To: Design team
Subject: Kick-off, driverless floor scrubber-dryer

Our dealers' customers, who run stations and shopping malls, can't staff their night cleaning. They want a robot that scrubs and dries hard floors by itself. We'll build 150 a year.

**Work**
- Scrubbed path at least 700 mm; working speed at least 0.9 m/s.
- It picks up its own water, also in turns down to 2 m radius.
- At least 60 litres of clean water; structure rated for a 70 kg payload.
- Four hours of ordinary scrubbing per charge. Supply 25.6 V nominal, to suit the dealers' chargers; wheel, brush and vacuum motors rated 2,200 W together.
- Ramps of 1 in 10.

**Size**
- Within 1,800 mm long, 1,100 wide and 1,350 high, in any working position. At most 300 kg empty.

**Safety and surroundings**
- Public present, wet polished floors, detergent. IP23. IEC 63327 applies.
- It must not drive over a step down of 150 mm or more.
- Whatever it touches must meet something soft, which stops it before the hard body arrives.
- A dead machine can be pushed away by hand.

**Service**
- Dealers work on site with hand tools. Brushes and squeegee blades change without tools, and are trade sizes where the trade has them.
- Batteries come out with the body in place; no battery to be lifted may exceed 25 kg.

**Cost**
- Works cost under €14,000. Tooling for all body parts and tanks together under €60,000.

**Shop**
- We have sheet-metal work, welding, machining, coating and assembly. Regular suppliers cover castings, forgings, extrusions, plastics moulding and forming, rubber, springs, printing, wire work and circuit boards.

The designer's answer:

**What the numbers ask**

I size for the limits: 300 kg empty plus 70 kg of water, 370 kg in all. On a 1 in 10 ramp the weight pulls back with 370 × 9.81 × 0.0995 = 361 N, and rolling at 2 percent adds 72 N. Four hours from a 25.6 V supply fixes the average draw once the battery is chosen. The public and the platform edge set the rest: how far ahead the robot looks, and how fast it stops.

**Two driven wheels, and water over the axle**

A steered, driven front wheel would need one drive motor less, but it needs a steering motor instead, and has only the front wheel's share of the weight to grip with. I use two driven rear wheels and a bought front caster.

Water moves from one tank to the other during the job, so the tanks stand crosswise, one on each side of the axle, centred 130 mm ahead of it and 130 behind. Moving 52 kg between them changes the caster load by 52 × 260 / 790 = 17 kg. Laid flat, they would take 1,090 mm of length instead of 510 and push the batteries forward. The batteries lie 503 mm ahead of the axle and keep weight on the caster.

**Wheel drives**

With 250 mm wheels, the ramp needs 433 N × 0.125 m / 2 = 27 N m at each wheel. A bought 400 W gearmotor of 36:1 gives 38 N m rated; the other 11 leave 176 N at the floor for tool drag. At 80 rpm the robot does 1.05 m/s.

The gearmotor shouldn't carry the wheel. A C45 axle runs in two 6205 bearings, 25 mm between centres, with the wheel 29.5 mm outboard of the outer one. If the two wheels carried everything, 1,815 N each, and a knock pushed the tyre sideways with 0.3 of that, the outer bearing would see 1,815 × (54.5 + 0.3 × 125) / 25 = 6.7 kN of its 7.8 kN static rating, and the axle there 1,815 × (29.5 + 0.3 × 125) / 1,534 mm³ = 79 MPa. The motor's 2 N m spring brake holds 72 N m at the wheel. One pull handle at the tail releases both brakes, so a dead robot can be pushed if its brushes are up.

**Scrubbing with a deck that floats**

A cylindrical brush sweeps as it scrubs, but needs a hopper. Two counter-rotating 15 inch discs are a trade size, and their side forces cancel. Their bristles span 2 × (195 + 194) = 778 mm.

The deck hangs on two parallel arms, so it stays level without slides that would stand in dirty water. A rigid actuator would load the brushes differently on every dip. Its rod therefore presses a spring of 3.2 N/mm through a 50 mm slot: 32 to 192 N on top of about 250 N of deck weight. At 221 N per brush, friction 0.4 and a mean radius of 155 mm, each brush takes 14 N m; the gearmotors give 22. The 1,000 N actuator lifts the deck 60 mm; with the 25 mm of slot to take up first, that lasts 8.5 seconds.

**A squeegee that follows the turn**

A fixed squeegee, 453 mm behind the axle, would be dragged 13 degrees askew in a 2 m turn, with its rollers skidding. Mine trails from an upright pin and swings 30 degrees each way. Rollers set the blade height, and its own weight presses it. The blades span about 945 mm, so they reach past the brush skirts. Open slots in the follower arm let the bar leave rearward if it snags. Thumb screws hold the rubber blades, and the brushes hang on magnets, so both change by hand.

**Tanks under water and under suction**

Welded sheet tanks leak at seams, and blow moulds cost too much at 150 a year. Both tanks are rotationally moulded HDPE with 8 mm walls; the shape needs generous radii and an even wall. The clean tank holds 604 × 234 × 529 mm less its ribs, about 68 litres.

The vacuum motor can pull 17 kPa. On a 620 × 545 mm wall that is 5.7 kN, so three hollow struts hold the recovery tank's broad walls apart. Its floor falls 4 degrees to the drain.

**Frame and covers for 150 a year**

The frame is laser-cut S235 plate with two masts of square tube, located by tabs and slots, welded and powder-coated: no castings and simple fixtures. The 4.76 mm chassis plate carries the full clean tank between rails 544 mm apart. Beside the drain opening, where 151 mm of loaded width is left, the full tank's 1.27 N/mm gives 1.27 × (272² − 97²) / 2 = 41 N m, and 41 N m / 570 mm³ = 72 MPa against a yield of 235.

Injection tools for panels this large would use up the tooling budget. The covers are vacuum-formed, mostly from 3.5 mm ABS, and trimmed on the mill. That asks for draft and open shapes, so the body splits into shell, flanks, tail, hood and a low base. Apart from the blackened axles and the aluminium bearing housings and brush hubs, our own metal parts under the chassis are stainless or coated. The aluminium must still be anodised.

**Power and electronics**

Two sealed 25.6 V, 100 Ah lithium iron phosphate packs store 5,120 Wh. One pack of that size would weigh about 42 kg; two weigh 21 each. They slide out sideways through a door in the body.

The drivers, fuses, contactors and computer are bought. They stand on one aluminium plate, which is also their heat sink, behind a face panel held by magnets. I expect 110 W of heat; 50 m³/h of air warms by 110 / 16.8 = 6.5 K. All cables leave downward through one gland strip that grips each. The shell's leads end in one plug, so the shell lifts off as a unit. Hoses to the deck hang in loops.

**Seeing edges and touching softly**

A lidar on the roof maps, a low scanner looks through a slit between shell and base, and ultrasonic sensors see glass. Three drop sensors look forward under the nose, 55 degrees off plumb. The middle one meets the floor 393 mm ahead of the caster's contact. Looking straight down, it would see only 122 mm ahead of it. An edge that runs almost along the path would reach a drive wheel before any of the three sees it, so one more sensor in each flank looks straight down through the base, 670 mm ahead of the axle and 352 mm off the middle.

A foam bumper stands 57 mm ahead of the shell. Near anything it sees, the robot creeps at 0.2 m/s and should stop in 29 mm, even on wet stone.

**Building and servicing it**

Weld and coat the chassis; fit squeegee arm, plumbing, wheel drives and caster; pin on the finished deck; then electrics and tanks. The shell is bonded aside and lowered on eight posts. The recovery tank's inlet, basket and lid, then hood, base covers, batteries, door, face, wheels, brushes and squeegee follow. To change a pack, take off the face, unplug it, and undo four door screws and two stop screws.

**Check against the brief**

- Scrubbed path: met, 778 mm. The unbent bristles leave 2 mm between the discs; whether they splay over it is to be tested.
- Speed: met, 0.9 m/s on the level. Down ramps it is 0.6, and the buyer must be asked whether that will do. The drives could do 1.05, but the controller holds the limits under Steps.
- Pick-up in 2 m turns: met on geometry, drying to be tested. In a 1 m turn the outer brush runs about 4 mm outside the blade and leaves a wet line.
- Clean water: met, about 68 litres. The job also ends when the recovery tank holds 52, so a floor that gives back nearly everything stops it early. Using 60 litres allows 52 / 60 = 87 percent back; for more, the recovery tank must grow.
- Payload: met, with 72 MPa of 235 in the chassis plate and 79 in the axle. Doubled for keyway and pressed bearing, that is 158 of the 260 or so that C45 bears in reversed bending.
- Four hours: to be tested. At an estimated 1,200 W it is 4.3 hours; at full motor rating only 2.3. Packs that have lost 7 percent of their capacity fall short, so they must be larger or the draw lower.
- Supply and motor rating: met, 25.6 V and 2 × 400 + 2 × 450 + 500 = 2,200 W.
- Ramp: torque met; grip on a wet ramp to be tested.
- Size: met as modelled, to be checked with the longer bumper. 1,187 mm high, about 945 wide, and about 1,635 long with the squeegee fully swung. Another 75 mm of bumper on each side and behind makes that 1,095 and 1,710. The 5 mm left in width must be checked once that bumper is drawn, and it must leave the squeegee its swing and its way out rearward. Fixed to the body, it would be too wide: the tip rollers swing out to √(440² + 127²) + 30 = 488 mm, and 2 × (488 + 75) = 1,126 mm. It must swing with the squeegee, or the blades must be shorter.
- Mass: estimated at 225 kg. It may prove nearer 260 with harness and hoses, still under 300; to be weighed.
- IP23 and IEC 63327: to be tested.
- Steps: head-on the nose sensors trip from 91 mm down. From 1.05 m/s, stopping on wet polished stone would take an estimated 385 of the 393 mm, and the 8 mm left are too few at a platform edge. The controller therefore holds top speed to 0.9 m/s, for at most 385 × 0.9 / 1.05 = 330 mm on the level, which must be tested. Down a 1 in 10 ramp the slope takes 0.98 of the 1.9 m/s² that this wet stop assumes, and braking from 0.9 m/s alone would take 0.9² / (2 × 0.92) = 0.44 m. Down ramps the controller allows 0.6 m/s at most, which brakes in 0.2 m. The rear pair looks plumb from 300 mm and is set to trip at 400, so from 100 mm down. It stands 200 mm behind the axle, too little for a 330 mm stop, so the controller must hold all reversing to 0.2 m/s, which takes 29. An edge under about 7 degrees to the path would reach a drive wheel before a nose sensor. The flank sensors, set like the rear pair, see it 670 mm ahead of the axle. On a straight path the robot stops in 330 of these, with the edge still at least 352 mm off the middle and the tyre's centre, at 345, on the floor. Missed in a turn toward an edge right beside the robot: at 2 m radius the wheel closes 1,655 × (330 / 2,000)² / 2 = 23 mm on it while stopping, and the tyre's centre ends 345 + 23 - 352 = 16 mm past the edge. There only the map guards it, so the flank sensors must look further out, which has to be worked out with the longer bumper.
- Soft contact: to be tested dead ahead and at 45 degrees, where the foam's 50 mm of travel and a lead of 45 mm over the shell stand against an estimated stop from 0.2 m/s on wet stone of 8 + 10 + 11 = 29 mm to switch, react and brake. Creeping at 0.3 m/s would take 35 mm on dry floor. Wet stone adds 145 mm to the stop from 1.05 m/s, so 145 × (0.3 / 1.05)² = 12 mm there: 47 mm, too much at 45 degrees. Missed at 60 degrees, with 21 mm, and beyond 65, where the shell is outermost. Missed too in reverse, and for overhangs above the bumper, such as a counter; there only the sensors guard. Things lower than the bumper's foot at 190 mm meet the hard base first or, like a shoe, pass under it to the caster or the brushes: missed, so the bumper must also reach lower, clear of the drop sensors' view. The bumper must run on round the flanks and behind the squeegee, at the cost of width and length. Soft switching pads must cover the front up to the lidar. No pad that fits is deep enough for the 330 mm stop from 0.9 m/s, so the robot creeps near overhangs too, where the lidar or the map shows them.
- Pushing by hand: to be tested. The brakes release, but if the robot dies while scrubbing, the self-locking actuator leaves the brushes down, and they drag with up to 0.4 × 442 = 177 N. With 72 N of rolling that makes 249 N, too much for one person: missed then, so the deck needs a hand release that also lifts it, as its weight alone would still drag with 0.4 × 250 = 100 N.
- Service: met, with 21 kg packs and tool-free brushes and blades. The brushes are a trade size; the blades are our own pattern, and must be matched to a trade blade if one fits.
- Cost and tooling: not costed; both must be priced against €14,000 and €60,000 before release. Formed covers, rotationally moulded tanks, laser-cut steel and bought drives serve them.

The model that follows doesn't have the longer and lower bumper, the switching pads, the flank sensors' wider view, the limit on all reversing or the deck's hand release yet. All of them must be in before we release it.

design.py (build123d, millimetres) builds the pieces and their assembly, and ends with product, the parts list, where each made piece names the folder of its shop programs. Its other words: bodies: what moves as one, the first standing still; joins: how the copies of a body hold; joints: a tree, each at 0 in the pose drawn; after: joints that move first; holds_by: the pair that keeps a setting, or hand, or load; stops: copies that meet at the end of a range; loops: pins that close a linkage; rolls: how it runs on the floor; springs: their two ends; cables: drawn only; order: each copy with the way it comes from, and how far; show: about six seconds of the product at work; along: threaded on before the wire is fixed; carries: the load of its use; yearly: how many are made in a year; spec: the ratings, loads, sizes and flows of such a product; drives: what moves each axis; tools: tool points with their payload; tolerances: datums, sizes and fits that matter, by piece. Part 1 of 5:

FILE: design.py
"""Driverless floor scrubber-dryer. The nose points to -y; the origin is on the floor under the drive axle."""

import math
from functools import cache

from build123d import *


SIDES = (1, -1)  # the robot's left, then its right
THIN, SHEET, PLATE, HEAVY, STOUT, THICK = 1.52, 3.04, 4.76, 6.35, 7.94, 9.53  # stock sheet and plate
CLEAR, RIVET_NUT_D = {3: 3.4, 4: 4.5, 5: 5.5, 6: 6.6, 8: 9}, 7  # clearance holes, and the hole for an M5 rivet nut
FLOAT_CLEAR = {5: 8.5, 6: 9, 8: 10}  # holes in which a cover finds its place, under a wide washer
PITCH = {4: 0.7, 5: 0.8, 6: 1, 8: 1.25, 10: 1.5, 12: 1, 14: 1, 18: 1, 20: 1.5, 22: 1.5}  # coarse for screws, fine for the necks of lamps and sensors

# Skin. PLAN is half of the outline at the sill; each row (z, half width, nose, tail) stretches it. Both are spline control points.
PLAN = [(0, -974), (166, -964), (337, -903), (406, -800), (411, -585), (419, -250), (412, -50), (402, 140), (383, 320), (187, 338), (0, 338)]
PLAN_HALF, WAIST = 416, -250
BODY_ROWS = [(100, 428, -960, 352), (250, 422, -967, 345), (400, 416, -974, 338), (550, 409, -954, 332), (670, 403, -925, 340), (735, 400, -908, 335), (810, 398, -880, 425),
             (920, 392, -828, 378), (1015, 352, -765, 290), (1088, 272, -712, 130), (1122, 160, -630, -60), (1129, 40, -350, -200), (1129, -80, -70, -340)]
BASE_ROWS = [(90, 170, -780, 60), (115, 270, -885, 200), (155, 352, -932, 285), (215, 394, -951, 317), (280, 397, -954, 320), (345, 400, -957, 323), (410, 403, -960, 326)]
WALL, BOND = 3.5, 0.12  # formed wall, and the line of adhesive between two covers
SILL_Z, HOOD_Z, BELT_Z = 355, 935, 432
HOOD_GAP, HOOD_SQUEEZE, SEAL_WIDE, GUTTER = 4, 1.5, 8, (20, 4, 14)  # the shut gap and its seal; the gutter's foot and lip, from the band's rear edge
HOOD_RIM = HOOD_Z + HOOD_GAP
NOSE_RIM, FLANK_RIM, FLANK_X, TAIL_X = -460, -456, 280, 305  # seams under the band and across the tail
BAND_Y, BAND_WIDE, BAND_LEAN, BAND_WALL, BELT_WALL = -745, 275, 19, 3.5, 8
HOOD_EDGE = [(100, -183, 1500), (245, -194, 600), (330, -214, 180), (375, -241, 60), (405, -282)]  # follows the band, as (x, y, corner radius)
DOOR_TOP, DOOR_REAR, DOOR_GAP, DOORWAY_PLAY = 624, -362, 1.5, 10  # the foot of the band's right leg is the batteries' door
DOOR_SCREW_Y, DOOR_SCREW_Z = (-625, -387), (400, 585)
BASE_TOP, BASE_SEAM, BASE_HEM, ARCH_R = 308, -190, 195, 137
HEM = [(100, -898, 450), (246, -845, 160), (319, -742, 220), (359, -460, 2000), (379, -170)]  # the opening under the front base, as (x, y, corner radius)

# Face, lamps and sensors. Outlines are (x, z, corner radius), for the left half.
FACE = [(149, -238, 900), (287, -212, 75), (311, -56, 900), (297, 138, 200), (245, 255, 45), (149, 267, 80), (98, 226, 30)]  # in the leaning plane of the face
FACE_WALL, FACE_Y, FACE_Z, FACE_LEAN = 3, -880, 775, 24
BROW_OUT = 11  # the brow is flat, to lie on the trimming plate
WINDOW, WINDOW_Z = (510, 374, 30), 753  # opening behind the face, for the isolator and the electrical box
CATCH_X, CATCH_Z, CATCH_HOLE, CATCH_MAGNET, CATCH_TOP = 283, (680, 850), 20, (15, 3), 0.03  # the magnets that hold the face
MUZZLE_Z, MUZZLE_HALF, MUZZLE_DEEP, CHEEK_HIGH = (572, 800), (200, 75), 20, 9
EAR, EAR_R, EAR_LAMP = (262, 934), 60, (296, 945)
CORNER_LENS = [(268, 518, 3), (374, 518, 3), (369, 428, 3), (347, 428, 6), (322, 464, 60), (256, 478, 3)]
CORNER_LAMP, LENS_WALL, LED_HOLE, LAMP_THREAD = (335, 492), 3.5, 12.5, 12
STRIPE_X, STRIPE_Z, STRIPE = (197, 235), 499, (15, 38, 11, 2)  # width, height, slant, thickness
SIDE_LAMP_Z, SIDE_LAMP, SIDE_LAMP_DROOP = (860, 660, 461), (165, 27, 5), 10
SONAR_Z, SONAR_HOLE, NOSE_SONAR_X, FLANK_SONAR_Y, TAIL_SONAR_X = 391, 18.5, (-290, -144, 0, 144, 290), (-580, -260, 70), (200, -200)
SENSOR_THREAD, SONAR_DEEP, NUT_HIGH = 18, 26, 4  # M18 x 1 barrels
# Drop sensors: one behind and one ahead of each drive wheel, and three on brackets that look out under the nose, 55 degrees off plumb. These see the floor at 330, or 450 at the head of an 8 degree ramp,
# and a 150 step at 590; they trip at 490. The middle one looks 393 ahead of the caster, and from 0.9 m/s the robot stops in 330 at most on wet polished stone.
# The four beside the drive wheels look plumb from 300, and trip at 400
DROP_AT, DROP_Z, DROP_TILT, DROP_WINDOW, REAR_DROP = [(0, -925), (250, -872), (-250, -872)], 190, 55, 30, (335, 200)
DROP_WIDE, DROP_SEAT = 36, 26  # the bracket's width, and from its bend to the sensor
FLANK_DROP, FLANK_WINDOW = (352, -670), 24  # looks down through the front base, ahead of the drive wheel
PLUMB_DROPS = [(side * x, y) for x, y in (REAR_DROP, FLANK_DROP) for side in SIDES]
# The safety edge is a foam bumper round the front base. It meets a wall 57 of travel before the shell does, and 45 at 45 degrees; beyond 65 degrees the shell is outermost.
# Near anything that a sensor sees, glass too, the robot creeps at 0.2 m/s, and stops in 29 on wet stone: 8 to switch, 10 in 50 ms and 11 on the brakes.
EDGE_Z, EDGE_OUT, EDGE_CROWN, EDGE_HOLE = (190, BASE_TOP), (2, 10), 278, 18  # how far its foot and its crown stand out all round; the crown's height; ways to the base's screws
EDGE_AHEAD = 65  # the crown stands further ahead by this
CAMERA_Z, CAMERA_THREAD = 531, 14
FACE_SWITCH_X, FACE_TAG_X, HOOD_SWITCH_AT, HOOD_TAG_Z, TAG = 270, 240, (-100, 924), 954, (22, 12)  # each cover carries a coded tag beside its switch
LIDAR_Y, LIDAR_Z, LIDAR_D, LIDAR_HIGH, LIDAR_HOLE, LIDAR_WAY, LIDAR_SCREWS = -575, 1115, 103, 72, 114, 18, [(18, 0), (-18, 0)]
SCANNER_Y, SCANNER_SCREWS = -895, [(42, 12), (-42, 12)]

# Controls on the tail, as (x, z)
SCREEN_AT, SCREEN, STOP_AT, KEY_AT, RESET_AT, SOUNDER_AT = (150, 820), (180, 112, 8), (-65, 875), (-135, 880), (0, 880), (200, 660)
SOCKET_AT, HOLDERS_AT = (110, 560), [(-195, 885), (-255, 885)]
PANEL_HOLE, INLET_Z, INLET_HOLE, FINGER_NOTCH = 22.5, 795, 56, (120, 50, 12)
BEZEL, SCREEN_SCREWS = (204, 136, 10), [(x, y) for x in (95, -95) for y in (61, -61)]
SCREEN_PAD, SCREEN_DRAFT, SCREEN_EDGE = (222, 154, 20), 8, 8  # a flat seat for the screen, formed in the tail; its draft and its edge's radius
RELEASE_AT, RELEASE_DROP = (80, 280), 50  # the handle that releases both brakes, as (x, y), and its bracket

# Chassis
CHASSIS_Z = 305
UNDER = CHASSIS_Z - PLATE
CHASSIS = [(140, -941, 500), (306, -885, 180), (380, -770, 220), (391, -250, 4000), (378, 130, 600), (350, 290, 110), (150, 313, 600)]
RAIL_X, RIB_Y, RIB_DEEP, FORK_X = 280, (-805, -655, -290, 150), 40, 60
CABLE_WAYS, CABLE_WAY, EXHAUST, EXHAUST_HOLE = [(150, -740), (-150, -740)], (90, 110, 20), (-320, -345), 46
POST_D, POST_HIGH, POST_IN, SHELL_LEAN, BRACKET_WIDE = 12.7, 54, 40, 2.5, 30
BASE_SCREW_Z, BASE_LEAN = 282, 2.7
TUBE, TUBE_WALL, TUBE_R, MAST_X, MAST_Y, MAST_TOP = 31.75, 3, 4, 80, -625, 1035
TAB_LONG, TAB_HIGH, TAB_PLAY = 24, 4, 0.25  # tabs locate the welded pieces in the plate's slots
RAIL_TABS, RIB_TAB, CHEEK_TAB, GALLOWS_TAB, STOP_WIDTH = (-730, 100), 230, -735, 99, 40
SHELF_Z = MAST_TOP + TUBE
RISER_HIGH = LIDAR_Z - SHELF_Z - PLATE

# Wheels
WHEEL_R, TYRE_X, TYRE_WIDE, RIM_R = 125, 345, 80, 100
AXLE_D, JOURNAL_D, BEARING, SEAL, SLEEVE_LONG = 25, 20, (25, 52, 15), (32, 47, 7), 10  # 6205 bearings and a DIN 3760 seal
BEARING_SEAT_D, BEARING_SEAT_BAND, SEAT_RELIEF = AXLE_D + 0.01, (-0.008, 0.005), (24.6, 2.5)  # ground to 25 k6; the relief at its shoulder is a diameter and a width
COLLAR_X, HUB_LONG, DRIVE_PCD, FLANGE = RAIL_X + 3, 30, 90, 10
HUB_X = COLLAR_X + 2 * (BEARING[2] + SLEEVE_LONG)
HUB_KEY, SMALL_KEY, KEY_LONG = (8, 7, 4, 3.3), (6, 6, 3.5, 2.8), 22  # DIN 6885: width, height, depth in the shaft and in the hub
HUB_KEY_AT, JOURNAL_KEY_AT = HUB_X - COLLAR_X + 14.5, -22
WASHER_D, WASHER_T, END_TAP = 34, 8, 20
CASTER_Y, CASTER_TRAIL, CASTER_R, CASTER_HIGH, CASTER_HOLES = -825, 35, 50, 130, (80, 60)

# Pivots of both lifts
PIN_D, PIN_HOLE, BUSH_D, BUSH_FLANGE, PLAY, CLEVIS_X, LUG_HIGH, LUG_R = 10, 10.3, 14, 1.5, 0.3, 11, 27, 13
PIVOT_D, PIVOT_HOLE, BUSH_BORE, PIN_TIP = 9.525, 9.9, 9.7, 4  # bright bar, as drawn
FORK_PLAY = 0.5  # end play in the welded forks
ARM_HALF, ARM_R, ARM_WEB, ARM_EAR = FORK_X - BUSH_FLANGE - FORK_PLAY, 16, 27, 30

# Brush deck
BRUSH_X, BRUSH_Y, BRUSH_R, BRUSH_TOP, DECK_Z, DECK_LIFT, BRISTLE_WEAR = 195, -440, 188, 46, 80, 60, 15
DECK_TOP = DECK_Z + HEAVY
GUARD_R, GUARD_Z, GUARD_WALL, GUARD_DRAFT, GUARD_HOLE, GUARD_SCREW_R = 207, 38, 3, 5, 140, 86
SKIRT_R, SKIRT_ARC, SKIRT_WALL, SKIRT_LAP, NOZZLE, MOTOR_PCD, BRUSH_LUG_R = 222, 140, 3, 16, (-50, 70), 100, 40
NOZZLE_HIGH = 26  # to the tip of its barb
GUARD_PORTS, GUARD_PORT = [NOZZLE, (NOZZLE[0], -NOZZLE[1])], 12  # one for each hand
HUB_SPAN, HUB_FLANGE, BRUSH_KEY_Z, LUG_HOLE, MAGNET_SEAT = (38, 72), 12, 55, 12.5, (20.5, 5)
ARM_PIVOT, DECK_PIVOT, ARM_RISE = (-690, 160), (BRUSH_Y, 120), 60
ARM_LONG = math.dist(ARM_PIVOT, DECK_PIVOT)
ARM_DROOP = math.degrees(math.atan2(DECK_PIVOT[1] - ARM_PIVOT[1], DECK_PIVOT[0] - ARM_PIVOT[0]))
# The deck's rod presses through a spring of 3.2 N/mm: 250 N of weight and 30 to 190 N of spring. At work it is half way down the slot, and the deck follows the floor 25 each way
DECK_FLOAT, DECK_SPRING, DECK_SPRING_LONG, SPRING_TUBE_WALL, SPRING_CAP, ROD_EYE = 50, (26.8, 2.8), 100, 2, (27.2, 8), 10  # a spring is its diameter and wire, the cap its diameter and height
DECK_EYE, DECK_REACH = (-386, DECK_TOP + DECK_SPRING_LONG + SPRING_CAP[1] + ROD_EYE), 285
GALLOWS_EYE = (DECK_EYE[0], DECK_EYE[1] + DECK_REACH)

# Squeegee. Its two walls are arcs: (radius of the blade's seat, y at the middle).
REAR_ARC, FRONT_ARC, WALL_X, BLADE_X, BLADE_HOLE = (895, 453), (1150, 403), 455, 472, 6
BAR_Z, WALL_Z, STRAP_Z, STRAP_HIGH, REAR_BLADE, FRONT_BLADE, STRAP_SCREWS, STRAP_X = 62, 24, 40, 22, 4, 3, 7, 408
ROLLER_D, ROLLER_WIDE, ROLLER_BORE, TIP_ROLLER = 60, 16, 14, (440, 327)
TRAIL_X, TRAIL_Y, STUB_Y, STUB_HIGH, KNOB = 235, 470, 428, 45, (90, 425)
# The blades are drawn unbent, with the rollers BITE off the floor. Both pivot plates are then set BITE lower, so that the arm runs level and the blades bend alike at any swing
BITE, TRAIL_ADJUST, PIVOT_ADJUST, HANGER_SCREW_Z = 3, 7, 10, (185, 235)  # the rollers' slots set height; the plates' set pitch, and roll where they differ
TRAIL_Z = ROLLER_D / 2 + BITE
LIFT_PIVOT, LIFT_REACH, LIFT_STROKE, LIFT_END = (95, 97), 275, 36, 270
LIFT_FLOAT, LIFT_SLACK = 48, 22  # the lever's slot, and the rod's place in it at work: the rollers can rise 55 and fall 45
SWING_Y, SWING, SWING_D, SWING_SEAT, BOSS_D, STOP_R, STOP_WIDE, STOP_Z = 200, 30, 25, 30, 40, 70, 36, 104
SPRING_Y, SPRING_LONG, SPRING_D, SPRING_WIRE, HOOK_HOLE, HOOK_TONGUE = 278, 95, 18, 2.5, 4.5, (11, 4)  # the spring's length is inside its hooks; a tongue's width and bridge
LIFT_TOP = LIFT_PIVOT[1] + ARM_WEB
SEAT_TOP = LIFT_TOP + THICK
LEVER_EYE = (50, UNDER - LUG_HIGH)
ANCHOR_EYE = (LEVER_EYE[0] - LIFT_REACH, LEVER_EYE[1])
BOSS_HIGH = LIFT_TOP - PLATE - BAR_Z - BUSH_FLANGE - PLAY
SPRING_Z = LIFT_TOP - PLATE / 2

# Tanks and batteries
TANK, TANK_WALL, TANK_Y, TANK_RIBS, HATCH_D, LID_T, GASKET_T, GASKET_GAP = (620, 250, 545), 8, 130, (120, 255, 390), 150, 6, 6, 4
TANK_TOP, TANK_R, TANK_RIB, BREATHER, BREATHER_HOLE = CHASSIS_Z + TANK[2], 22, (100, 30, 25), (190, 0), 10  # a rib is its mouth, floor and depth
LID_KNOBS, OUTLET, DRAINS, VACUUM_X, FLOAT_HOLE, GROMMET_HOLE = [(73, 73), (-73, -73)], (210, -70), [(-135, 70), (-80, 70)], -174, 68, 46
OUTLET_HOLE, DRAIN_HOLE, DRAIN_WAY, LID_INSERT, VACUUM_INSERT = 16, 32, 44, 11, 7
TANK_PLAY, PROBES_AT, PROBE_THREAD, PROBE_LONG = 6, [(160, -55), (-122, -78)], 20, 515  # play at each stop, with 9 or more beside what is fixed to a tank; the level probes, M20 x 1.5
SUMP, FLOOR_FALL, CRADLE_Y = 70, 4, 92  # the recovery tank's floor falls from both ends, in degrees, to a sump round its drain
STRUT_BORE, STRUT_DRAFT, STRUT_R = 40, 3, 14  # a hollow strut through each of its ribs bears the suction: its waist, its draft and the radius of its mouths
MANHOLE, MANHOLE_X, MANHOLE_SEAL, MANHOLE_LID, MANHOLE_LID_T = (312, 150, 40), 76, (320, 178, 60), (344, 206, 18), 10  # its hatch, the gasket's inside and the lid, as (length, width, corner radius)
MANHOLE_KNOBS = [(side * 155, end * 87) for side in SIDES for end in SIDES]
FLOAT_SEAT, FLOAT_CAGE = 55, 165  # under the tank's top: the ball shuts at 53.5 litres, 18 below the inlet's lip
VACUUM_SCREWS = [(0, -82), (50, 65), (-50, 65)]
BASKET, BASKET_T, BASKET_LIP, BASKET_LEAN, BASKET_PORT, BASKET_SPILL = (96, MANHOLE[1] - 4, 108), 0.91, 85, 20, 48, 40  # the lips lie 10 on the rim, with 2 of play each way
BASKET_BAY, HATCH_NIB = BASKET[0] + 4, 12  # shoulders and nibs in the hatch's rim keep the basket at the inlet
BATTERY, BATTERY_SOCKET, BATTERY_SOCKET_Z, BATTERY_GRIP, BATTERY_PLAY = (335, 165, 290), (64, 20, 36), 150, (22, 100, 30), 3
BATTERY_RAIL, RAIL_STRIP, BATTERY_STOP, BATTERY_PAD, PAD_SQUEEZE = 32, (4, 20), (44, 120, 60), (8, 100, 40), 2
BATTERY_STOP_SCREWS = [(28, 40), (28, -40)]
BATTERY_Y, BATTERY_Z = MAST_Y + TUBE + PLATE + BATTERY_PLAY + BATTERY[1] / 2, CHASSIS_Z + PLATE
BATTERY_TOP = BATTERY_Z + BATTERY[2]
TANK_TIE = (276, 264)
STRAINER_AT, PUMP_AT, VALVE_AT, PORT_Z = (230, 256), (110, -70), (110, -195), 272
VALVE_OUTLET, VALVE_ELBOW = (11, 30), (26, 45)  # each outlet's x and reach; the length of the left one's elbow barb, and its droop in degrees
STRAINER_Z, STRAINER_BARB, STRAINER_ARCH = 250, (13, 45), (205, 65)  # its barbs' height, their x and reach; the height and radius of its arch in the rear base
DRAIN_Z = (240, PORT_Z)  # where each tank's drain hose leaves the rear base
STRAINER_SCREWS, PUMP_SCREWS, VALVE_SCREWS = [(30, 0), (-30, 0)], [(x, y) for x in (32, -32) for y in (30, -30)], [(28, 0), (-28, 0)]
IMU_AT, IMU_SCREWS = (0, -790), [(24, 0), (-24, 0)]

# Hood hinge
HINGE_Y, HINGE_Z, HOOD_OPEN, LEAF, KNUCKLE_R = -290, 1078, 65, 4, 8
NECK_WIDE, NECK_DROP, NECK_REACH, NECK_FOOT, NECK_SCREW_X, PAD_Z, PAD_LONG, PAD_RIM = 60, 96, 130, 60, 18, 1100, 130, 12
FIXED_LEAF_SCREWS = (-22, -42)
MOVING_LEAF_SCREWS, FOOT_SCREWS = ([(side * NECK_SCREW_X, v) for side in SIDES for v in rows] for rows in (FIXED_LEAF_SCREWS, (24, 48)))

# Electrical box, square behind the window: each unit's (x, z) and (width, height, depth)
PANEL, PANEL_Z, PANEL_ROWS, SPACER_X, SPACER_LONG = (482, 346), WINDOW_Z, (661, 914), 225, 115
PANEL_SCREWS, SPACERS = ([(side * x, z) for side in SIDES for z in PANEL_ROWS] for x in (MAST_X, SPACER_X))
PANEL_Y, BOX_Z = MAST_Y - PLATE, PANEL_Z - PANEL[1] / 2
SLOT_Y, SLOT_WIDE = -722, 27  # all cables leave downward by this slot, through a gland strip that is screwed to the panel's foot
GLAND, GLAND_COLLAR, GLAND_SCREWS = (470, 25, 14), 8, [(x, -22) for x in (-215, -110, 110, 215)]
# A fan on the cover draws 50 m3/h of outside air up a duct from the slit under the shell: 110 W warm the box by 6 K. The air leaves by the vents
VENT, VENTS, VENT_PITCH, VENT_Z = (8, 40), 27, 15, 885
FAN_Z, FAN_D, FAN_BORE, FAN_LONG, FAN_SCREWS, DUCT = 680, 100, 94, 50, [(x, y) for x in (50, -50) for y in (50, -50)], (110, 54, 1.5)
UNITS = {"Computer": ((-128, 845), (190, 110, 55)), "Converter": ((178, 865), (90, 70, 35)), "Precharge relay": ((178, 805), (60, 36, 30)),
         "Cleaning driver": ((-145, 720), (160, 100, 45)), "Safety relay": ((0, 720), (70, 100, 45)), "Wheel driver": ((145, 720), (160, 100, 45)),
         "Fuse block": ((-178, 622), (80, 60, 35)), "Contactor-2": ((-82, 622), (50, 60, 55)), "Contactor-1": ((-1, 622), (50, 60, 55)), "Fuse holder": ((95, 622), (80, 60, 35)), "Isolator": ((196, 622), (60, 60, 45))}
SHELL_SOCKET, SHELL_SOCKET_Y, ISOLATOR_KNOB = (160, 40, 60), -668, (36, 12)  # the knob's diameter, and its rise above the unit's middle
PLUG_HIGH, SOCKET_LEAD_Z = 8, BOX_Z - 48
BOARD_AT, BOARD, BOARD_HOLES, STANDOFF, STANDOFF_D = (50, 845), (120, 80, 1.6), [(x, y) for x in (55, -55) for y in (35, -35)], 12, 4.2


# ---- Sketches and places ----

def outline(corners, plane=Plane.XY):
    """A closed sketch through (u, v) or (u, v, corner radius)."""
    with BuildSketch() as sketch:
        Polygon(*[c[:2] for c in corners], align=None)
        for u, v, radius in (c for c in corners if len(c) == 3):
            fillet(sketch.vertices().sort_by_distance((u, v, 0))[0], radius)
    face = sketch.face()
    return plane * (face if face.normal_at().Z > 0 else -face)


def both_halves(half):
    return [*half, *[(-c[0], *c[1:]) for c in half[::-1]]]


def half_section(corners):
    """A turned piece's section through (radius, z) or (radius, z, chamfer)."""
    points = []
    for before, here, after in zip([corners[-1], *corners], corners, [*corners[1:], corners[0]]):
        corner = Vector(here[:2])
        points += [corner + (Vector(end[:2]) - corner).normalized() * here[2] for end in (before, after)] if len(here) == 3 else [corner]
    return outline([(p.X, p.Y) for p in points], Plane.XZ)


def folded(corners, thickness, plane):
    """The section of a bent sheet along its middle line; inside radii are 1.25 thicknesses, and 2 in heavy plate."""
    with BuildSketch() as sketch:
        with BuildLine():
            FilletPolyline(*corners, radius=(2.5 if thickness >= HEAVY else 1.75) * thickness)
        trace(line_width=thickness)
    return plane * sketch.face()


def place(x, y, z, up=(0, 0, 1), along=None):
    return Location(Plane((x, y, z), x_dir=along, z_dir=up))


def upright(x, y, z, thickness=PLATE):
    """A plate that stands fore and aft with its middle at x; its u runs back and its v up."""
    return place(x - thickness / 2, y, z, (1, 0, 0), (0, 1, 0))


def ring(radius, count, start=0):
    return [(radius * math.cos(a), radius * math.sin(a)) for a in (math.radians(start + 360 * k / count) for k in range(count))]


def block(xs, ys, zs):
    return Solid.make_box(xs[1] - xs[0], ys[1] - ys[0], zs[1] - zs[0], Plane((xs[0], ys[0], zs[0])))


STANDING = (Align.CENTER, Align.CENTER, Align.MIN)
HANGING = (Align.CENTER, Align.CENTER, Align.MAX)
WIDE = (-1300, 1300)


# ---- The skin ----

HALF_LAP = [(x / PLAN_HALF, min(y - WAIST, 0) / (WAIST - PLAN[0][1]), max(y - WAIST, 0) / (PLAN[-1][1] - WAIST)) for x, y in PLAN]
LAP = HALF_LAP + [(-x, fore, aft) for x, fore, aft in HALF_LAP[-2:0:-1]]


def spline(points, u):
    """A point of the uniform cubic B-spline over these control points."""
    i = min(max(math.floor(u), 0), len(points) - 4)
    t = u - i
    weights = ((1 - t) ** 3, 3 * t**3 - 6 * t * t + 4, -3 * t**3 + 3 * t * t + 3 * t + 1, t**3)
    return [sum(w * c for w, c in zip(weights, column)) / 6 for column in zip(*points[i:i + 4])]


def lofted(rows):
    """The surface over these rows: s rises through the rows, t runs round the plan from the nose."""
    def surface(s, t):
        z, half, nose, tail = spline(rows, s)
        x, fore, aft = spline([LAP[-1], *LAP, *LAP[:2]], t % len(LAP))
        return Vector(half * x, WAIST + (WAIST - nose) * fore + (tail - WAIST) * aft, z)
    surface.top = len(rows) - 3
    return surface


BODY, BASE = lofted(BODY_ROWS), lofted(BASE_ROWS)


def normal(surface, s, t, step=0.002):
    return (surface(s, t + step) - surface(s, t - step)).cross(surface(s + step, t) - surface(s - step, t)).normalized()


def net(surface, out, rise, run):
    """Points that stand out from a surface, four by four to a patch; rise and run are (from, to, patches)."""
    ss, ts = ([a + (b - a) * k / (3 * n) for k in range(3 * n + 1)] for a, b, n in (rise, run))
    return [[surface(s, t) + normal(surface, s, t) * out for t in ts] for s in ss]


def poles(line):
    """The Bezier poles of each cubic span through a line of points."""
    return [[a, (b * 18 - a * 5 - c * 9 + d * 2) / 6, (c * 18 - d * 5 - b * 9 + a * 2) / 6, d] for a, b, c, d in (line[k:k + 4] for k in range(0, len(line) - 1, 3))]


def patches(points):
    spans = zip(*(poles(row) for row in points))
    return [Face.make_bezier_surface(list(patch)) for span in spans for patch in zip(*(poles(column) for column in zip(*span)))]


@cache
def skin(surface, out=0):
    """The whole body as one solid, grown or shrunk by out."""
    points = net(surface, out, (0, surface.top, surface.top), (0, len(LAP), len(LAP)))
    for end in (0, -1):
        points[end] = [Vector(p.X, p.Y, points[end][0].Z) for p in points[end]]
    ends = [Face(Wire([Edge.make_bezier(*span) for span in poles(points[end])])) for end in (0, -1)]
    return Solid(Shell(patches(points) + ends))


def between(outer, inner):
    """The solid between two nets."""
    rims = [[points[0], points[-1], [row[0] for row in points], [row[-1] for row in points]] for points in (outer, inner)]
    edges = [Face.make_bezier_surface([a, b]) for top, bottom in zip(*rims) for a, b in zip(poles(top), poles(bottom))]
    return Solid(Shell(patches(outer) + patches(inner) + edges))


def solve(error, low, high):
    """Where a rising function passes zero."""
    for _ in range(30):
        middle = (low + high) / 2
        low, high = (middle, high) if error(middle) < 0 else (low, middle)
    return low


def seat(surface, wall, u, z, out=0):
    """A place on the "nose" or "tail" at x = u, or on the "left" or "right" at y = u; its z points out and its y up."""
    s = solve(lambda s: surface(s, 0).Z - z, 0, surface.top)
    t = {"nose": lambda: solve(lambda t: surface(s, t).X - u, -4, 4), "tail": lambda: solve(lambda t: u - surface(s, t).X, 6, 14),
         "left": lambda: solve(lambda t: surface(s, t).Y - u, 1, 9), "right": lambda: solve(lambda t: u - surface(s, t).Y, 11, 19)}[wall]()
    way = normal(surface, s, t)
    return Location(Plane(surface(s, t) + way * out, x_dir=Vector(0, 0, 1).cross(way), z_dir=way))


def level(spot, z=None):
    """The same place stood upright, with its x pointing out of the wall."""
    way = Plane(spot).z_dir
    return place(spot.position.X, spot.position.Y, spot.position.Z if z is None else z, along=(way.X, way.Y, 0))


def ease(u):
    u = min(max(u, 0), 1)
    return u**3 * (10 - 15 * u + 6 * u * u)


def face_surface(s, t):
    """The nose with a sunk muzzle between two cheeks, under a flat brow; measured from the face's plane."""
    p = BODY(s, t)
    half = MUZZLE_HALF[0] + (MUZZLE_HALF[1] - MUZZLE_HALF[0]) * (p.Z - MUZZLE_Z[0]) / (MUZZLE_Z[1] - MUZZLE_Z[0])
    muzzle = ease((half - abs(p.X)) / 65) * ease((p.Z - MUZZLE_Z[0]) / 50) * ease((MUZZLE_Z[1] - p.Z) / 110)
    cheek = ease((285 - abs(p.X)) / 75) * ease((abs(p.X) - 70) / 130) * ease((p.Z - 570) / 90) * ease((960 - p.Z) / 200)
    brow = ease((190 - abs(p.X)) / 125) * ease((p.Z - 740) / 70) * ease((960 - p.Z) / 65)
    p += Vector(0, MUZZLE_DEEP * muzzle - CHEEK_HIGH * cheek, 0) - FACE_PLANE.origin
    out = p.dot(FACE_PLANE.z_dir)
    return Vector(p.X, p.dot(FACE_PLANE.y_dir), out + brow * (BROW_OUT - out))


def face_in_place(s, t):
    return FACE_PLANE.from_local_coords(face_surface(s, t))


face_in_place.top = BODY.top


def ear_surface(s, t):
    p = BODY(s, t)
    return p + normal(BODY, s, t) * (6 * ease(1 - math.dist((p.X, p.Z), EAR_LAMP) / 60))


def edge_surface(s, t):
    """The safety edge swells from its foot to its crown, and runs out round the nose's corners."""
    p = BASE(s, t)
    rise = (p.Z - EDGE_Z[0]) / (EDGE_CROWN - EDGE_Z[0])
    swell = rise**2 * (3 - 2 * rise)
    return p + normal(BASE, s, t) * (EDGE_OUT[0] + (EDGE_OUT[1] - EDGE_OUT[0]) * swell) - Vector(0, EDGE_AHEAD * swell * ease(3 - abs(t)), 0)


EDGE_NET = ((*(solve(lambda s: BASE(s, 0).Z - z, 0, BASE.top) for z in EDGE_Z), 4), (-5, 5, 20))
FACE_NET, EAR_NET, CORNER_NET = ((1.6, 7.4, 20), (-2.4, 2.4, 20)), ((5.2, 7.4, 6), (1.4, 3.2, 6)), ((1, 2, 1), (1, 4, 3))
FACE_PLANE = Plane((0, FACE_Y, FACE_Z), x_dir=(1, 0, 0), z_dir=(0, -math.cos(math.radians(FACE_LEAN)), math.sin(math.radians(FACE_LEAN))))
BAND_FRONT = Plane((0, BAND_Y, SILL_Z), x_dir=(1, 0, 0), z_dir=(0, math.cos(math.radians(BAND_LEAN)), -math.sin(math.radians(BAND_LEAN))))
BAND_OUT, BELT_OUT, TAIL_OUT = BOND + BAND_WALL, BOND + BELT_WALL, -WALL - BOND
WALLS = ("left", "right")


def band_middle(z):
    return BAND_Y + (z - SILL_Z) * math.tan(math.radians(BAND_LEAN)) + BAND_WIDE / 2 / math.cos(math.radians(BAND_LEAN))


def drop_window(sensor):
    """Where a drop sensor's beam passes the front base."""
    beam = Plane(sensor)

    def behind_wall(far):
        x, y, z = beam.offset(far).origin
        return seat(BASE, "nose", x, z).position.Y - y

    x, _, z = beam.offset(solve(behind_wall, 0, 64)).origin
    return seat(BASE, "nose", x, z)


NOSE_SONARS = [seat(BODY, "nose", x, SONAR_Z) for x in NOSE_SONAR_X]
BAND_SONARS = [seat(BODY, wall, FLANK_SONAR_Y[0], SONAR_Z, BAND_OUT) for wall in WALLS]
BELT_SONARS = [seat(BODY, wall, y, SONAR_Z, BELT_OUT) for wall in WALLS for y in FLANK_SONAR_Y[1:]]
TAIL_SONARS = [seat(BODY, "tail", x, SONAR_Z, BELT_OUT) for x in TAIL_SONAR_X]
SIDE_LAMPS = [seat(BODY, wall, band_middle(z), z, BAND_OUT) * Rot(0, 0, -side * SIDE_LAMP_DROOP) for z in SIDE_LAMP_Z for wall, side in zip(WALLS, SIDES)]
LEDS = [seat(BODY, "nose", side * x, z, -WALL) for x, z in (EAR_LAMP, CORNER_LAMP) for side in SIDES]
CAMERA = seat(BODY, "nose", 0, CAMERA_Z, -WALL)
FACE_SWITCH, HOOD_SWITCH = seat(BODY, "nose", FACE_SWITCH_X, sum(CATCH_Z) / 2, -WALL), seat(BODY, "tail", *HOOD_SWITCH_AT, TAIL_OUT - WALL)
TAGS = [seat(face_in_place, "nose", FACE_TAG_X, sum(CATCH_Z) / 2, -0.2), seat(BODY, "tail", HOOD_SWITCH_AT[0], HOOD_TAG_Z, -WALL - 0.2)]
DOOR_NUTS = [seat(BODY, "right", y, z) for y in DOOR_SCREW_Y for z in DOOR_SCREW_Z]
DOOR_SONAR, DOOR_LAMP = BAND_SONARS[1], SIDE_LAMPS[5]
DOORWAY_Y, DOORWAY_TOP = [BATTERY_Y + end * (BATTERY[1] / 2 + DOORWAY_PLAY) for end in (-1, 1)], BATTERY_TOP + DOORWAY_PLAY
DROP_AIM = Rot(-DROP_TILT, 0, 0) * Pos(0, DROP_SEAT, -PLATE / 2) * Rot(180, 0, 0)  # a sensor's place on its bracket
DROP_BEND_Z = DROP_Z - DROP_AIM.position.Z
NOSE_DROPS = [Pos(x, y, DROP_BEND_Z) * DROP_AIM for x, y in DROP_AT]
DROP_WINDOWS = [drop_window(sensor) for sensor in NOSE_DROPS]
CATCHES = [seat(BODY, "nose", side * CATCH_X, z) for z in CATCH_Z for side in SIDES]
STRIPES = [seat(BODY, "nose", side * x, STRIPE_Z, BOND / 2 + STRIPE[3] / 2) * Rot(0, 90 - 90 * side, 0) for x in STRIPE_X for side in SIDES]
TAIL_FITTINGS = [seat(BODY, "tail", x, z, TAIL_OUT) for x, z in (STOP_AT, KEY_AT, RESET_AT, SOUNDER_AT, SOCKET_AT, *HOLDERS_AT)]
STOP_BUTTON, KEY_SWITCH, RESET_BUTTON, SOUNDER, CHARGE_SOCKET, *HOSE_HOLDERS = TAIL_FITTINGS
SCREEN_Y = seat(BODY, "tail", SCREEN_AT[0] - SCREEN_PAD[0] / 2, SCREEN_AT[1], TAIL_OUT).position.Y + 12
SHELL_BRACKETS = [level(seat(BODY, wall, u, 385, out - WALL - BOND), CHASSIS_Z + POST_HIGH) for wall, u, out in
                  [("left", -710, -0.1), ("right", -710, -0.1), ("nose", 320, -0.45), ("nose", -320, -0.45), ("left", -200, 0), ("right", -200, 0), ("tail", 120, TAIL_OUT), ("tail", -120, TAIL_OUT)]]
POSTS = [tuple((spot * Pos(-POST_IN, 0, 0)).position)[:2] for spot in SHELL_BRACKETS]
BASE_SEATS = [level(seat(BASE, wall, u, BASE_SCREW_Z, -WALL - 0.25), BASE_SCREW_Z) for wall, u in
              [("nose", 150), ("nose", -150), ("left", -600), ("right", -600), ("left", -250), ("right", -250), ("left", -130), ("right", -130), ("tail", 175), ("tail", -175)]]
BASE_PORTS = [place(x, seat(BASE, "tail", x, z).position.Y, z, (0, 1, 0)) for (x, _), z in zip([*DRAINS, RELEASE_AT], [*(z + 6 for z in DRAIN_Z), PORT_Z + 2])]
BASE_SCREW = Rot(0, 90 + BASE_LEAN, 0)  # the screw's axis in its bracket
BASE_SCREWS = [spot * BASE_SCREW * Pos(0, 0, WALL + 0.27) for spot in BASE_SEATS]


# ---- Covers: vacuum-formed, then trimmed and drilled ----

def pierce(spots, diameter):
    """Holes square to a cover, for the piece that is being built."""
    with Locations(*spots):
        Cylinder(diameter / 2, 36, mode=Mode.SUBTRACT)


def face_outline():
    return outline(both_halves(FACE))


def opening(at, size):
    """A rounded window about (x, z), seen along y."""
    return outline([(at[0] + u * size[0] / 2, at[1] + v * size[1] / 2, size[2]) for u, v in ((-1, -1), (1, -1), (1, 1), (-1, 1))], Plane.XZ)


def doorway():
    """The batteries' way out through the right side"""
    (front, rear), low = DOORWAY_Y, SILL_Z - 20
    return outline([(front, low), (rear, low), (rear, DOORWAY_TOP, DOORWAY_PLAY), (front, DOORWAY_TOP, DOORWAY_PLAY)], Plane.YZ)


def make_front_shell():
    with BuildPart() as shell:
        add(skin(BODY))
        add(block(WIDE, (WIDE[0], NOSE_RIM), (SILL_Z, WIDE[1])), mode=Mode.INTERSECT)
        add(skin(BODY, -WALL), mode=Mode.SUBTRACT)
        extrude(opening((0, WINDOW_Z), WINDOW), WIDE[1], mode=Mode.SUBTRACT)
        with Locations((0, LIDAR_Y, LIDAR_Z)):
            Cylinder(LIDAR_HOLE / 2, 60, mode=Mode.SUBTRACT)
        extrude(doorway(), WIDE[0], mode=Mode.SUBTRACT)
        pierce(NOSE_SONARS + BAND_SONARS[:1], SONAR_HOLE)
        pierce(SIDE_LAMPS[2:5], LED_HOLE)
        pierce([*LEDS, FACE_SWITCH], LAMP_THREAD)
        pierce([CAMERA], CAMERA_THREAD)
        pierce(CATCHES, CATCH_HOLE)
        pierce(DOOR_NUTS[:2], RIVET_NUT_D)
    return shell.part


def make_face_panel():
    with BuildPart() as panel:
        add(between(net(face_surface, BOND + FACE_WALL, *FACE_NET), net(face_surface, BOND, *FACE_NET)))
        extrude(face_outline(), 300, both=True, mode=Mode.INTERSECT)
    return panel.part


def make_band():
    with BuildPart() as band:
        with BuildSketch(BAND_FRONT):
            Rectangle(1000, 2000)
        extrude(amount=BAND_WIDE)
        split(bisect_by=Plane.XY.offset(SILL_Z))
        add(skin(BODY, BAND_OUT), mode=Mode.INTERSECT)
        add(skin(BODY, BOND), mode=Mode.SUBTRACT)
        add(block((WIDE[0], 0), WIDE, (0, DOOR_TOP + DOOR_GAP)), mode=Mode.SUBTRACT)
        pierce(BAND_SONARS[:1], SONAR_HOLE)
        pierce(SIDE_LAMPS[:5], LED_HOLE)
    return band.part


DOOR = [(BAND_Y + (DOOR_TOP - SILL_Z) * math.tan(math.radians(BAND_LEAN)), DOOR_TOP), (BAND_Y, SILL_Z), (DOOR_REAR, SILL_Z), (DOOR_REAR, DOOR_TOP)]


def make_battery_door():
    """Carries the band on down to the sill, with its lamp and sensor, which unplug."""
    with BuildPart() as door:
        extrude(outline(DOOR, Plane.YZ), WIDE[0])
        add(skin(BODY, BAND_OUT), mode=Mode.INTERSECT)
        add(skin(BODY, BOND), mode=Mode.SUBTRACT)
        pierce([DOOR_SONAR], SONAR_HOLE)
        pierce([DOOR_LAMP], LED_HOLE)
        pierce(DOOR_NUTS, FLOAT_CLEAR[5])
    return door.part


def make_belt():
    with BuildPart() as belt:
        add(block(WIDE, WIDE, (SILL_Z, BELT_Z)))
        split(bisect_by=BAND_FRONT.offset(BAND_WIDE + 2 * BOND))
        add(skin(BODY, BELT_OUT), mode=Mode.INTERSECT)
        add(skin(BODY, BOND), mode=Mode.SUBTRACT)
        add(block((WIDE[0], 0), (WIDE[0], DOOR_REAR + DOOR_GAP), WIDE), mode=Mode.SUBTRACT)
        pierce(BELT_SONARS + TAIL_SONARS, SONAR_HOLE)
    return belt.part


@cache
def make_left_flank():
    with BuildPart() as flank:
        add(block((FLANK_X, WIDE[1]), (FLANK_RIM, WIDE[1]), (SILL_Z, HOOD_Z)))
        add(skin(BODY), mode=Mode.INTERSECT)
        add(skin(BODY, -WALL), mode=Mode.SUBTRACT)
        pierce(BELT_SONARS[:2], SONAR_HOLE)
        pierce(SIDE_LAMPS[:1], LED_HOLE)
    return flank.part


def mirrored(part):
    with BuildPart() as other:
        add(part)
        mirror(about=Plane.YZ, mode=Mode.REPLACE)
    return other.part


def make_right_flank():
    blank = mirrored(make_left_flank())
    with BuildPart() as flank:
        add(blank)
        extrude(doorway(), WIDE[0], mode=Mode.SUBTRACT)
        pierce(DOOR_NUTS[2:], RIVET_NUT_D)
    return flank.part


SCREEN_PLACE = place(SCREEN_AT[0], SCREEN_Y, SCREEN_AT[1], (0, 1, 0), (-1, 0, 0))
SCREEN_HOLES = [SCREEN_PLACE * Pos(x, y) for x, y in SCREEN_SCREWS]


def screen_pad(inset):
    """The screen's seat as a solid, shrunk by inset."""
    shrink, deep = inset * math.tan(math.radians(45 - SCREEN_DRAFT / 2)), 80
    with BuildPart() as pad:
        for z, grow in ((-inset, -shrink), (-inset - deep, deep * math.tan(math.radians(SCREEN_DRAFT)) - shrink)):
            with BuildSketch(Plane(SCREEN_PLACE).offset(z)):
                RectangleRounded(SCREEN_PAD[0] + 2 * grow, SCREEN_PAD[1] + 2 * grow, SCREEN_PAD[2] + grow)
        loft()
        fillet(faces().sort_by(Axis.Y)[-1].edges(), SCREEN_EDGE - inset)
    return pad.part


def make_tail_panel():
    with BuildPart() as tail:
        add(block((-TAIL_X, TAIL_X), (0, WIDE[1]), (SILL_Z, HOOD_Z)))
        add(skin(BODY, TAIL_OUT), mode=Mode.INTERSECT)
        add(screen_pad(0))
        add(screen_pad(WALL), mode=Mode.SUBTRACT)
        add(skin(BODY, TAIL_OUT - WALL), mode=Mode.SUBTRACT)
        pierce(SCREEN_HOLES, CLEAR[5])
        extrude(opening(SCREEN_AT, SCREEN), WIDE[0], mode=Mode.SUBTRACT)
        extrude(opening((0, HOOD_Z), FINGER_NOTCH), WIDE[0], mode=Mode.SUBTRACT)  # to lift the hood by; warm air leaves here too
        with BuildSketch(Plane.XZ):
            with Locations((0, INLET_Z)):
                Circle(INLET_HOLE / 2)
        extrude(amount=WIDE[0], mode=Mode.SUBTRACT)
        pierce(TAIL_SONARS, SONAR_HOLE)
        pierce(TAIL_FITTINGS, PANEL_HOLE)
        pierce([HOOD_SWITCH], LAMP_THREAD)
    return tail.part


def make_hood():
    with BuildPart() as hood:
        add(block(WIDE, (HOOD_EDGE[-1][1] + 10, WIDE[1]), (HOOD_RIM, WIDE[1])))
        extrude(outline(both_halves(HOOD_EDGE)), WIDE[1], mode=Mode.SUBTRACT)
        add(skin(BODY), mode=Mode.INTERSECT)
        add(skin(BODY, -WALL), mode=Mode.SUBTRACT)
    return hood.part


def make_front_base():
    with BuildPart() as base:
        add(block(WIDE, (WIDE[0], BASE_SEAM), (0, BASE_TOP)))
        extrude(outline(both_halves(HEM)), BASE_TOP, mode=Mode.SUBTRACT)
        add(skin(BASE), mode=Mode.INTERSECT)
        add(skin(BASE, -WALL), mode=Mode.SUBTRACT)
        pierce(BASE_SCREWS[:6], FLOAT_CLEAR[5])
        pierce(DROP_WINDOWS, DROP_WINDOW)
        with Locations(*PLUMB_DROPS[2:]):  # the flank sensors look down through these
            Cylinder(FLANK_WINDOW / 2, 400, mode=Mode.SUBTRACT)
    return base.part


def make_rear_base():
    with BuildPart() as base:
        add(block(WIDE, (BASE_SEAM + 1, WIDE[1]), (BASE_HEM, BASE_TOP)))
        with BuildSketch(Plane.YZ):
            with Locations((0, WHEEL_R)):
                Circle(ARCH_R)
        extrude(amount=WIDE[1], both=True, mode=Mode.SUBTRACT)
        add(skin(BASE), mode=Mode.INTERSECT)
        add(skin(BASE, -WALL), mode=Mode.SUBTRACT)
        pierce(BASE_SCREWS[6:], FLOAT_CLEAR[5])
        pierce(BASE_PORTS, DRAIN_WAY)
        with BuildSketch(Plane.XZ):  # the strainer is worked through this arch
            with Locations((STRAINER_AT[0], STRAINER_ARCH[0])):
                Circle(STRAINER_ARCH[1])
        extrude(amount=WIDE[0], mode=Mode.SUBTRACT)
    return base.part


# ---- Bought strips, as they lie on the covers ----

def make_safety_edge():
    with BuildPart() as edge:
        add(between(net(edge_surface, 0, *EDGE_NET), net(BASE, BOND, *EDGE_NET)))
        with Locations(*BASE_SCREWS[:4]):
            Cylinder(EDGE_HOLE / 2, 3 * EDGE_AHEAD, mode=Mode.SUBTRACT)
    return edge.part


def make_hood_seal():
    with BuildPart() as seal:
        add(block(WIDE, (HOOD_EDGE[-2][1], WIDE[1]), (HOOD_Z - HOOD_SQUEEZE, HOOD_RIM)))
        add(skin(BODY), mode=Mode.INTERSECT)
        add(skin(BODY, -SEAL_WIDE), mode=Mode.SUBTRACT)
    return seal.part


def make_gutter():
    """Its foot is bonded under the band; its lip lies under the hood's front edge and leads drips to the sides."""
    with BuildPart() as gutter:
        for reach, out in ((GUTTER[2], -WALL - 0.5), (-GUTTER[1], 0)):
            with BuildPart():
                with BuildSketch(BAND_FRONT.offset(BAND_WIDE - GUTTER[0])):
                    Rectangle(1000, 2000)
                extrude(amount=GUTTER[0] + reach)
                split(bisect_by=Plane.XY.offset(HOOD_RIM + 1))
                add(skin(BODY, out), mode=Mode.INTERSECT)
        add(skin(BODY, -WALL - 3.5), mode=Mode.SUBTRACT)
    return gutter.part


# ---- Lenses ----

@cache
def make_left_ear_lens():
    with BuildPart() as lens:
        with BuildSketch(Plane.XZ):
            with Locations(EAR):
                Circle(EAR_R)
        extrude(amount=WIDE[1])
        extrude(FACE_PLANE * Pos(2 * BOND, BOND) * face_outline(), 300, both=True, mode=Mode.SUBTRACT)
        add(between(net(ear_surface, BOND + LENS_WALL, *EAR_NET), net(BODY, BOND, *EAR_NET)), mode=Mode.INTERSECT)
    return lens.part


def make_right_ear_lens():
    return mirrored(make_left_ear_lens())


@cache
def make_left_corner_lens():
    with BuildPart() as lens:
        extrude(outline(CORNER_LENS, Plane.XZ), WIDE[1])
        add(between(net(BODY, BOND + LENS_WALL, *CORNER_NET), net(BODY, BOND, *CORNER_NET)), mode=Mode.INTERSECT)
    return lens.part


def make_right_corner_lens():
    return mirrored(make_left_corner_lens())


def make_stripe_lens():
    wide, high, slant, thick = STRIPE
    with BuildPart() as lens:
        extrude(outline([(x * wide / 2 + y * slant / 2, y * high / 2, 1) for x, y in ((-1, -1), (1, -1), (1, 1), (-1, 1))]), thick / 2, both=True)
    return lens.part


# ---- Chassis: one powder-coated weldment

def holes(points, diameter, at=(0, 0)):
    """Round holes in the sketch that is being drawn."""
    with Locations(*[(at[0] + x, at[1] + y) for x, y in points]):
        Circle(diameter / 2, mode=Mode.SUBTRACT)


def plate(corners, *drilled, thickness=PLATE, slots=(), tabs=()):
    """A flat plate, with groups of holes as (points, diameter), slots as (from, to, width), and tabs at points of its level edges."""
    with BuildPart() as piece:
        with BuildSketch():
            add(outline(corners))
            for at in tabs:
                with Locations(at):
                    Rectangle(TAB_LONG, 2 * TAB_HIGH)
            for points, diameter in drilled:
                holes(points, diameter)
            for start, end, wide in slots:
                SlotCenterPoint((Vector(start) + Vector(end)) / 2, end, wide, mode=Mode.SUBTRACT)
        extrude(amount=thickness)
    return piece.part


TANK_TIES = [(side * TANK_TIE[0], end * TANK_TIE[1]) for side in SIDES for end in SIDES]
BATTERY_STOPS = [place(side * (BATTERY[0] + BATTERY_PAD[0] - PAD_SQUEEZE), BATTERY_Y, CHASSIS_Z, along=(side, 0, 0)) for side in SIDES]
BATTERY_TAPS = [tuple((spot * Pos(x, y)).position)[:2] for spot in BATTERY_STOPS for x, y in BATTERY_STOP_SCREWS]
CRADLES_Y = [TANK_Y + end * CRADLE_Y for end in SIDES]
RAIL_MIDDLE, CHEEK_MIDDLE, HANGER_MIDDLE, LUG_MIDDLE, STOP_X = RAIL_X - STOUT / 2, FORK_X + PLATE / 2, FORK_X - STOUT / 2, CLEVIS_X + PLATE / 2, TANK[0] / 2 + TANK_PLAY
SLOTS_ALONG = [*((RAIL_MIDDLE, y, STOUT) for y in RAIL_TABS), (CHEEK_MIDDLE, CHEEK_TAB, PLATE), (HANGER_MIDDLE, LIFT_PIVOT[0], STOUT), (LUG_MIDDLE, ANCHOR_EYE[0], PLATE), (LUG_MIDDLE, GALLOWS_EYE[0] + GALLOWS_TAB, PLATE)]
SLOTS_ACROSS = [*((side * x, y) for side in SIDES for x, ys in ((RIB_TAB, RIB_Y), (STOP_X + STOP_WIDTH / 2, (-TANK_Y, *CRADLES_Y))) for y in ys), RELEASE_AT, *DROP_AT]
CHASSIS_TAPS = [(SCANNER_SCREWS, (0, SCANNER_Y)), (IMU_SCREWS, IMU_AT), (STRAINER_SCREWS, STRAINER_AT), (PUMP_SCREWS, PUMP_AT), (VALVE_SCREWS, VALVE_AT)]

def make_chassis_plate():
    with BuildPart() as chassis:
        with BuildSketch():
            add(outline(both_halves(CHASSIS)))
            with Locations(*CABLE_WAYS):
                RectangleRounded(*CABLE_WAY, mode=Mode.SUBTRACT)
            with Locations((0, DECK_EYE[0] + 22)):  # the deck actuator stands in this opening
                RectangleRounded(56, 98, 10, mode=Mode.SUBTRACT)
            with Locations((OUTLET[0], OUTLET[1] - TANK_Y + 10)):
                RectangleRounded(60, 80, 20, mode=Mode.SUBTRACT)
            with Locations(*[(x, y + end * TANK_Y + 14) for (x, y), end in zip(DRAINS, (-1, 1))]):
                RectangleRounded(76, 116, 20, mode=Mode.SUBTRACT)
            holes([EXHAUST], EXHAUST_HOLE)
            for x, y, thickness in SLOTS_ALONG:
                with Locations((x, y), (-x, y)):
                    Rectangle(thickness + TAB_PLAY, TAB_LONG + TAB_PLAY, mode=Mode.SUBTRACT)
            with Locations(*SLOTS_ACROSS):
                Rectangle(TAB_LONG + TAB_PLAY, PLATE + TAB_PLAY, mode=Mode.SUBTRACT)
            with Locations(*[(side * MAST_X, MAST_Y + TUBE / 2) for side in SIDES]):
                RectangleRounded(TUBE + TAB_PLAY, TUBE + TAB_PLAY, TUBE_R, mode=Mode.SUBTRACT)
            holes(PLUMB_DROPS, SONAR_HOLE)
            holes(POSTS, FLOAT_CLEAR[6])
            holes(TANK_TIES, 8)
            holes(BATTERY_TAPS, 6)
            for points, at in CHASSIS_TAPS:
                holes(points, 4, at)
        extrude(amount=PLATE)
    return chassis.part


def make_side_rail():
    top = UNDER - WHEEL_R
    corners = [(RIB_Y[0] - 15, top), (RIB_Y[0] - 15, top - 42, 8), (-700, top - 55, 60), (-190, top - 55, 60), (-52, -62, 45), (55, -62, 45), (170, top - 55, 40), (215, top - 25, 10), (215, top)]
    corners += [(u - TANK_TIE[1], top - v, *radius) for u, v, *radius in ((24, 0), (16, 8, 8), (-16, 8, 8), (-24, 0))]  # a relief under the tie rod
    return plate(corners, ([(0, 0)], BEARING[1] + 0.4), (ring(DRIVE_PCD / 2, 4, 45), CLEAR[8]), thickness=STOUT, tabs=[(y, top) for y in RAIL_TABS])


def make_cross_rib():
    half = RAIL_X - STOUT
    return plate([(-half, -RIB_DEEP), (half, -RIB_DEEP), (half, 0), (-half, 0)], tabs=[(side * RIB_TAB, 0) for side in SIDES])


def make_cheek():
    """Carries the caster's seat and the pivots of both deck arms. The first rib lies in its notch."""
    front, rear = CASTER_Y - 43 - ARM_PIVOT[0], RIB_Y[1] - PLATE / 2 - ARM_PIVOT[0]
    top, low = UNDER - ARM_PIVOT[1], CASTER_HIGH - ARM_PIVOT[1]
    fore, aft = (RIB_Y[0] - ARM_PIVOT[0] + end * (PLATE / 2 + PLAY) for end in (-1, 1))
    return plate([(front, top), (front, low, 2), (rear, low, 25), (rear, top), (aft, top), (aft, top - RIB_DEEP), (fore, top - RIB_DEEP), (fore, top)], ([(0, 0), (0, ARM_RISE)], PIVOT_HOLE),
                 tabs=[(CHEEK_TAB - ARM_PIVOT[0], top)])


def make_caster_seat():
    with BuildPart() as seat_plate:
        with BuildSketch():
            Rectangle(2 * FORK_X, 86)
            with GridLocations(*CASTER_HOLES, 2, 2):
                Circle(8 / 2, mode=Mode.SUBTRACT)
        extrude(amount=THICK)
    return seat_plate.part


HANGER_SCREWS = [(0, z - LIFT_PIVOT[1]) for z in HANGER_SCREW_Z]


def make_hanger():
    top, low, rib = UNDER - LIFT_PIVOT[1], HANGER_SCREWS[0][1] - 22, RIB_Y[-1] - PLATE / 2 - LIFT_PIVOT[0]
    return plate([(-30, top), (-22, low, 12), (22, low, 12), (rib, top - RIB_DEEP), (rib, top)], (HANGER_SCREWS, 8), thickness=STOUT, tabs=[(0, top)])


def make_release_bracket():
    return plate([(-22, 0), (-22, -RELEASE_DROP, 14), (22, -RELEASE_DROP, 14), (22, 0)], ([(0, PORT_Z + 2 - UNDER)], PANEL_HOLE), tabs=[(0, 0)])


def make_anchor_lug():
    return plate([(-20, -LUG_HIGH), (20, -LUG_HIGH), (LUG_R, LUG_R, 12), (-LUG_R, LUG_R, 12)], ([(0, 0)], PIN_HOLE), tabs=[(0, -LUG_HIGH)])


def make_tank_stop():
    """Keeps a tank from sliding sideways; its top leads the tank in."""
    return plate([(0, 0), (STOP_WIDTH, 0), (12, 48, 3), (4, 48, 3), (0, 40)], tabs=[(STOP_WIDTH / 2, 0)])


def floor_rise(x):
    """The height of the recovery tank's underside above its sump."""
    return max(abs(x - DRAINS[1][0]) - SUMP / 2, 0) * math.tan(math.radians(FLOOR_FALL))


def cradle(side, long):
    """A tank stop with a wedge that bears the recovery tank's sloping floor."""
    high = floor_rise(side * STOP_X)
    return plate([(-long, 0), (STOP_WIDTH, 0), (12, high + 48, 3), (4, high + 48, 3), (0, high + 40), (0, high, 3), (-long, floor_rise(side * (STOP_X - long)), 2)], tabs=[(STOP_WIDTH / 2, 0)])


def make_left_cradle():
    return cradle(1, 270)


def make_right_cradle():
    return cradle(-1, 110)


def make_gallows():
    """Reaches forward over the deck actuator's motor, and leaves the batteries' way free."""
    foot = CHASSIS_Z - GALLOWS_EYE[1]
    return plate([(124, foot), (74, foot), (74, -LUG_R, 8), (-LUG_R, -LUG_R, 12), (-LUG_R, 24, 14), (112, 24, 25)], ([(0, 0)], PIN_HOLE), tabs=[(GALLOWS_TAB, foot)])


def make_drop_bracket():
    """Hangs from a slot in the chassis and aims a drop sensor. Its origin is at its bend."""
    top, toe = UNDER - DROP_BEND_Z, Vector(DROP_SEAT + DROP_WIDE / 2, 0).rotate(Axis.Z, -DROP_TILT)
    with BuildPart() as bracket:
        extrude(folded([(0, top + TAB_HIGH), (0, 0), (toe.X, toe.Y)], PLATE, Plane.YZ), DROP_WIDE / 2, both=True)
        with Locations(*[(side * (TAB_LONG + DROP_WIDE) / 2, 0, top) for side in SIDES]):
            Box(DROP_WIDE, 2 * PLATE, 2 * TAB_HIGH, align=STANDING, mode=Mode.SUBTRACT)
        pierce([DROP_AIM], SONAR_HOLE)
    return bracket.part


def make_base_bracket():
    top, lean = UNDER - BASE_SCREW_Z - SHEET / 2, math.tan(math.radians(BASE_LEAN))
    with BuildPart() as bracket:
        extrude(folded([(-SHEET / 2 - 12 * lean, -12), (-SHEET / 2 + top * lean, top), (-40, top)], SHEET, Plane.XZ), BRACKET_WIDE / 2, both=True)
        with Locations(BASE_SCREW):
            Cylinder(RIVET_NUT_D / 2, 3 * SHEET, mode=Mode.SUBTRACT)
    return bracket.part


def bent_angle(foot, long, high):
    """A bent angle along y, with its heel at the origin and its foot toward +x."""
    with BuildPart() as piece:
        extrude(folded([(PLATE / 2, high), (PLATE / 2, PLATE / 2), (foot, PLATE / 2)], PLATE, Plane.XZ), long / 2, both=True)
    return piece.part


def make_battery_rail():
    """Both packs slide across the robot on two of these; a third, on the masts, keeps them down. A felt strip in each takes up the play."""
    return bent_angle(BATTERY_RAIL, 2 * BATTERY[0], BATTERY_RAIL)
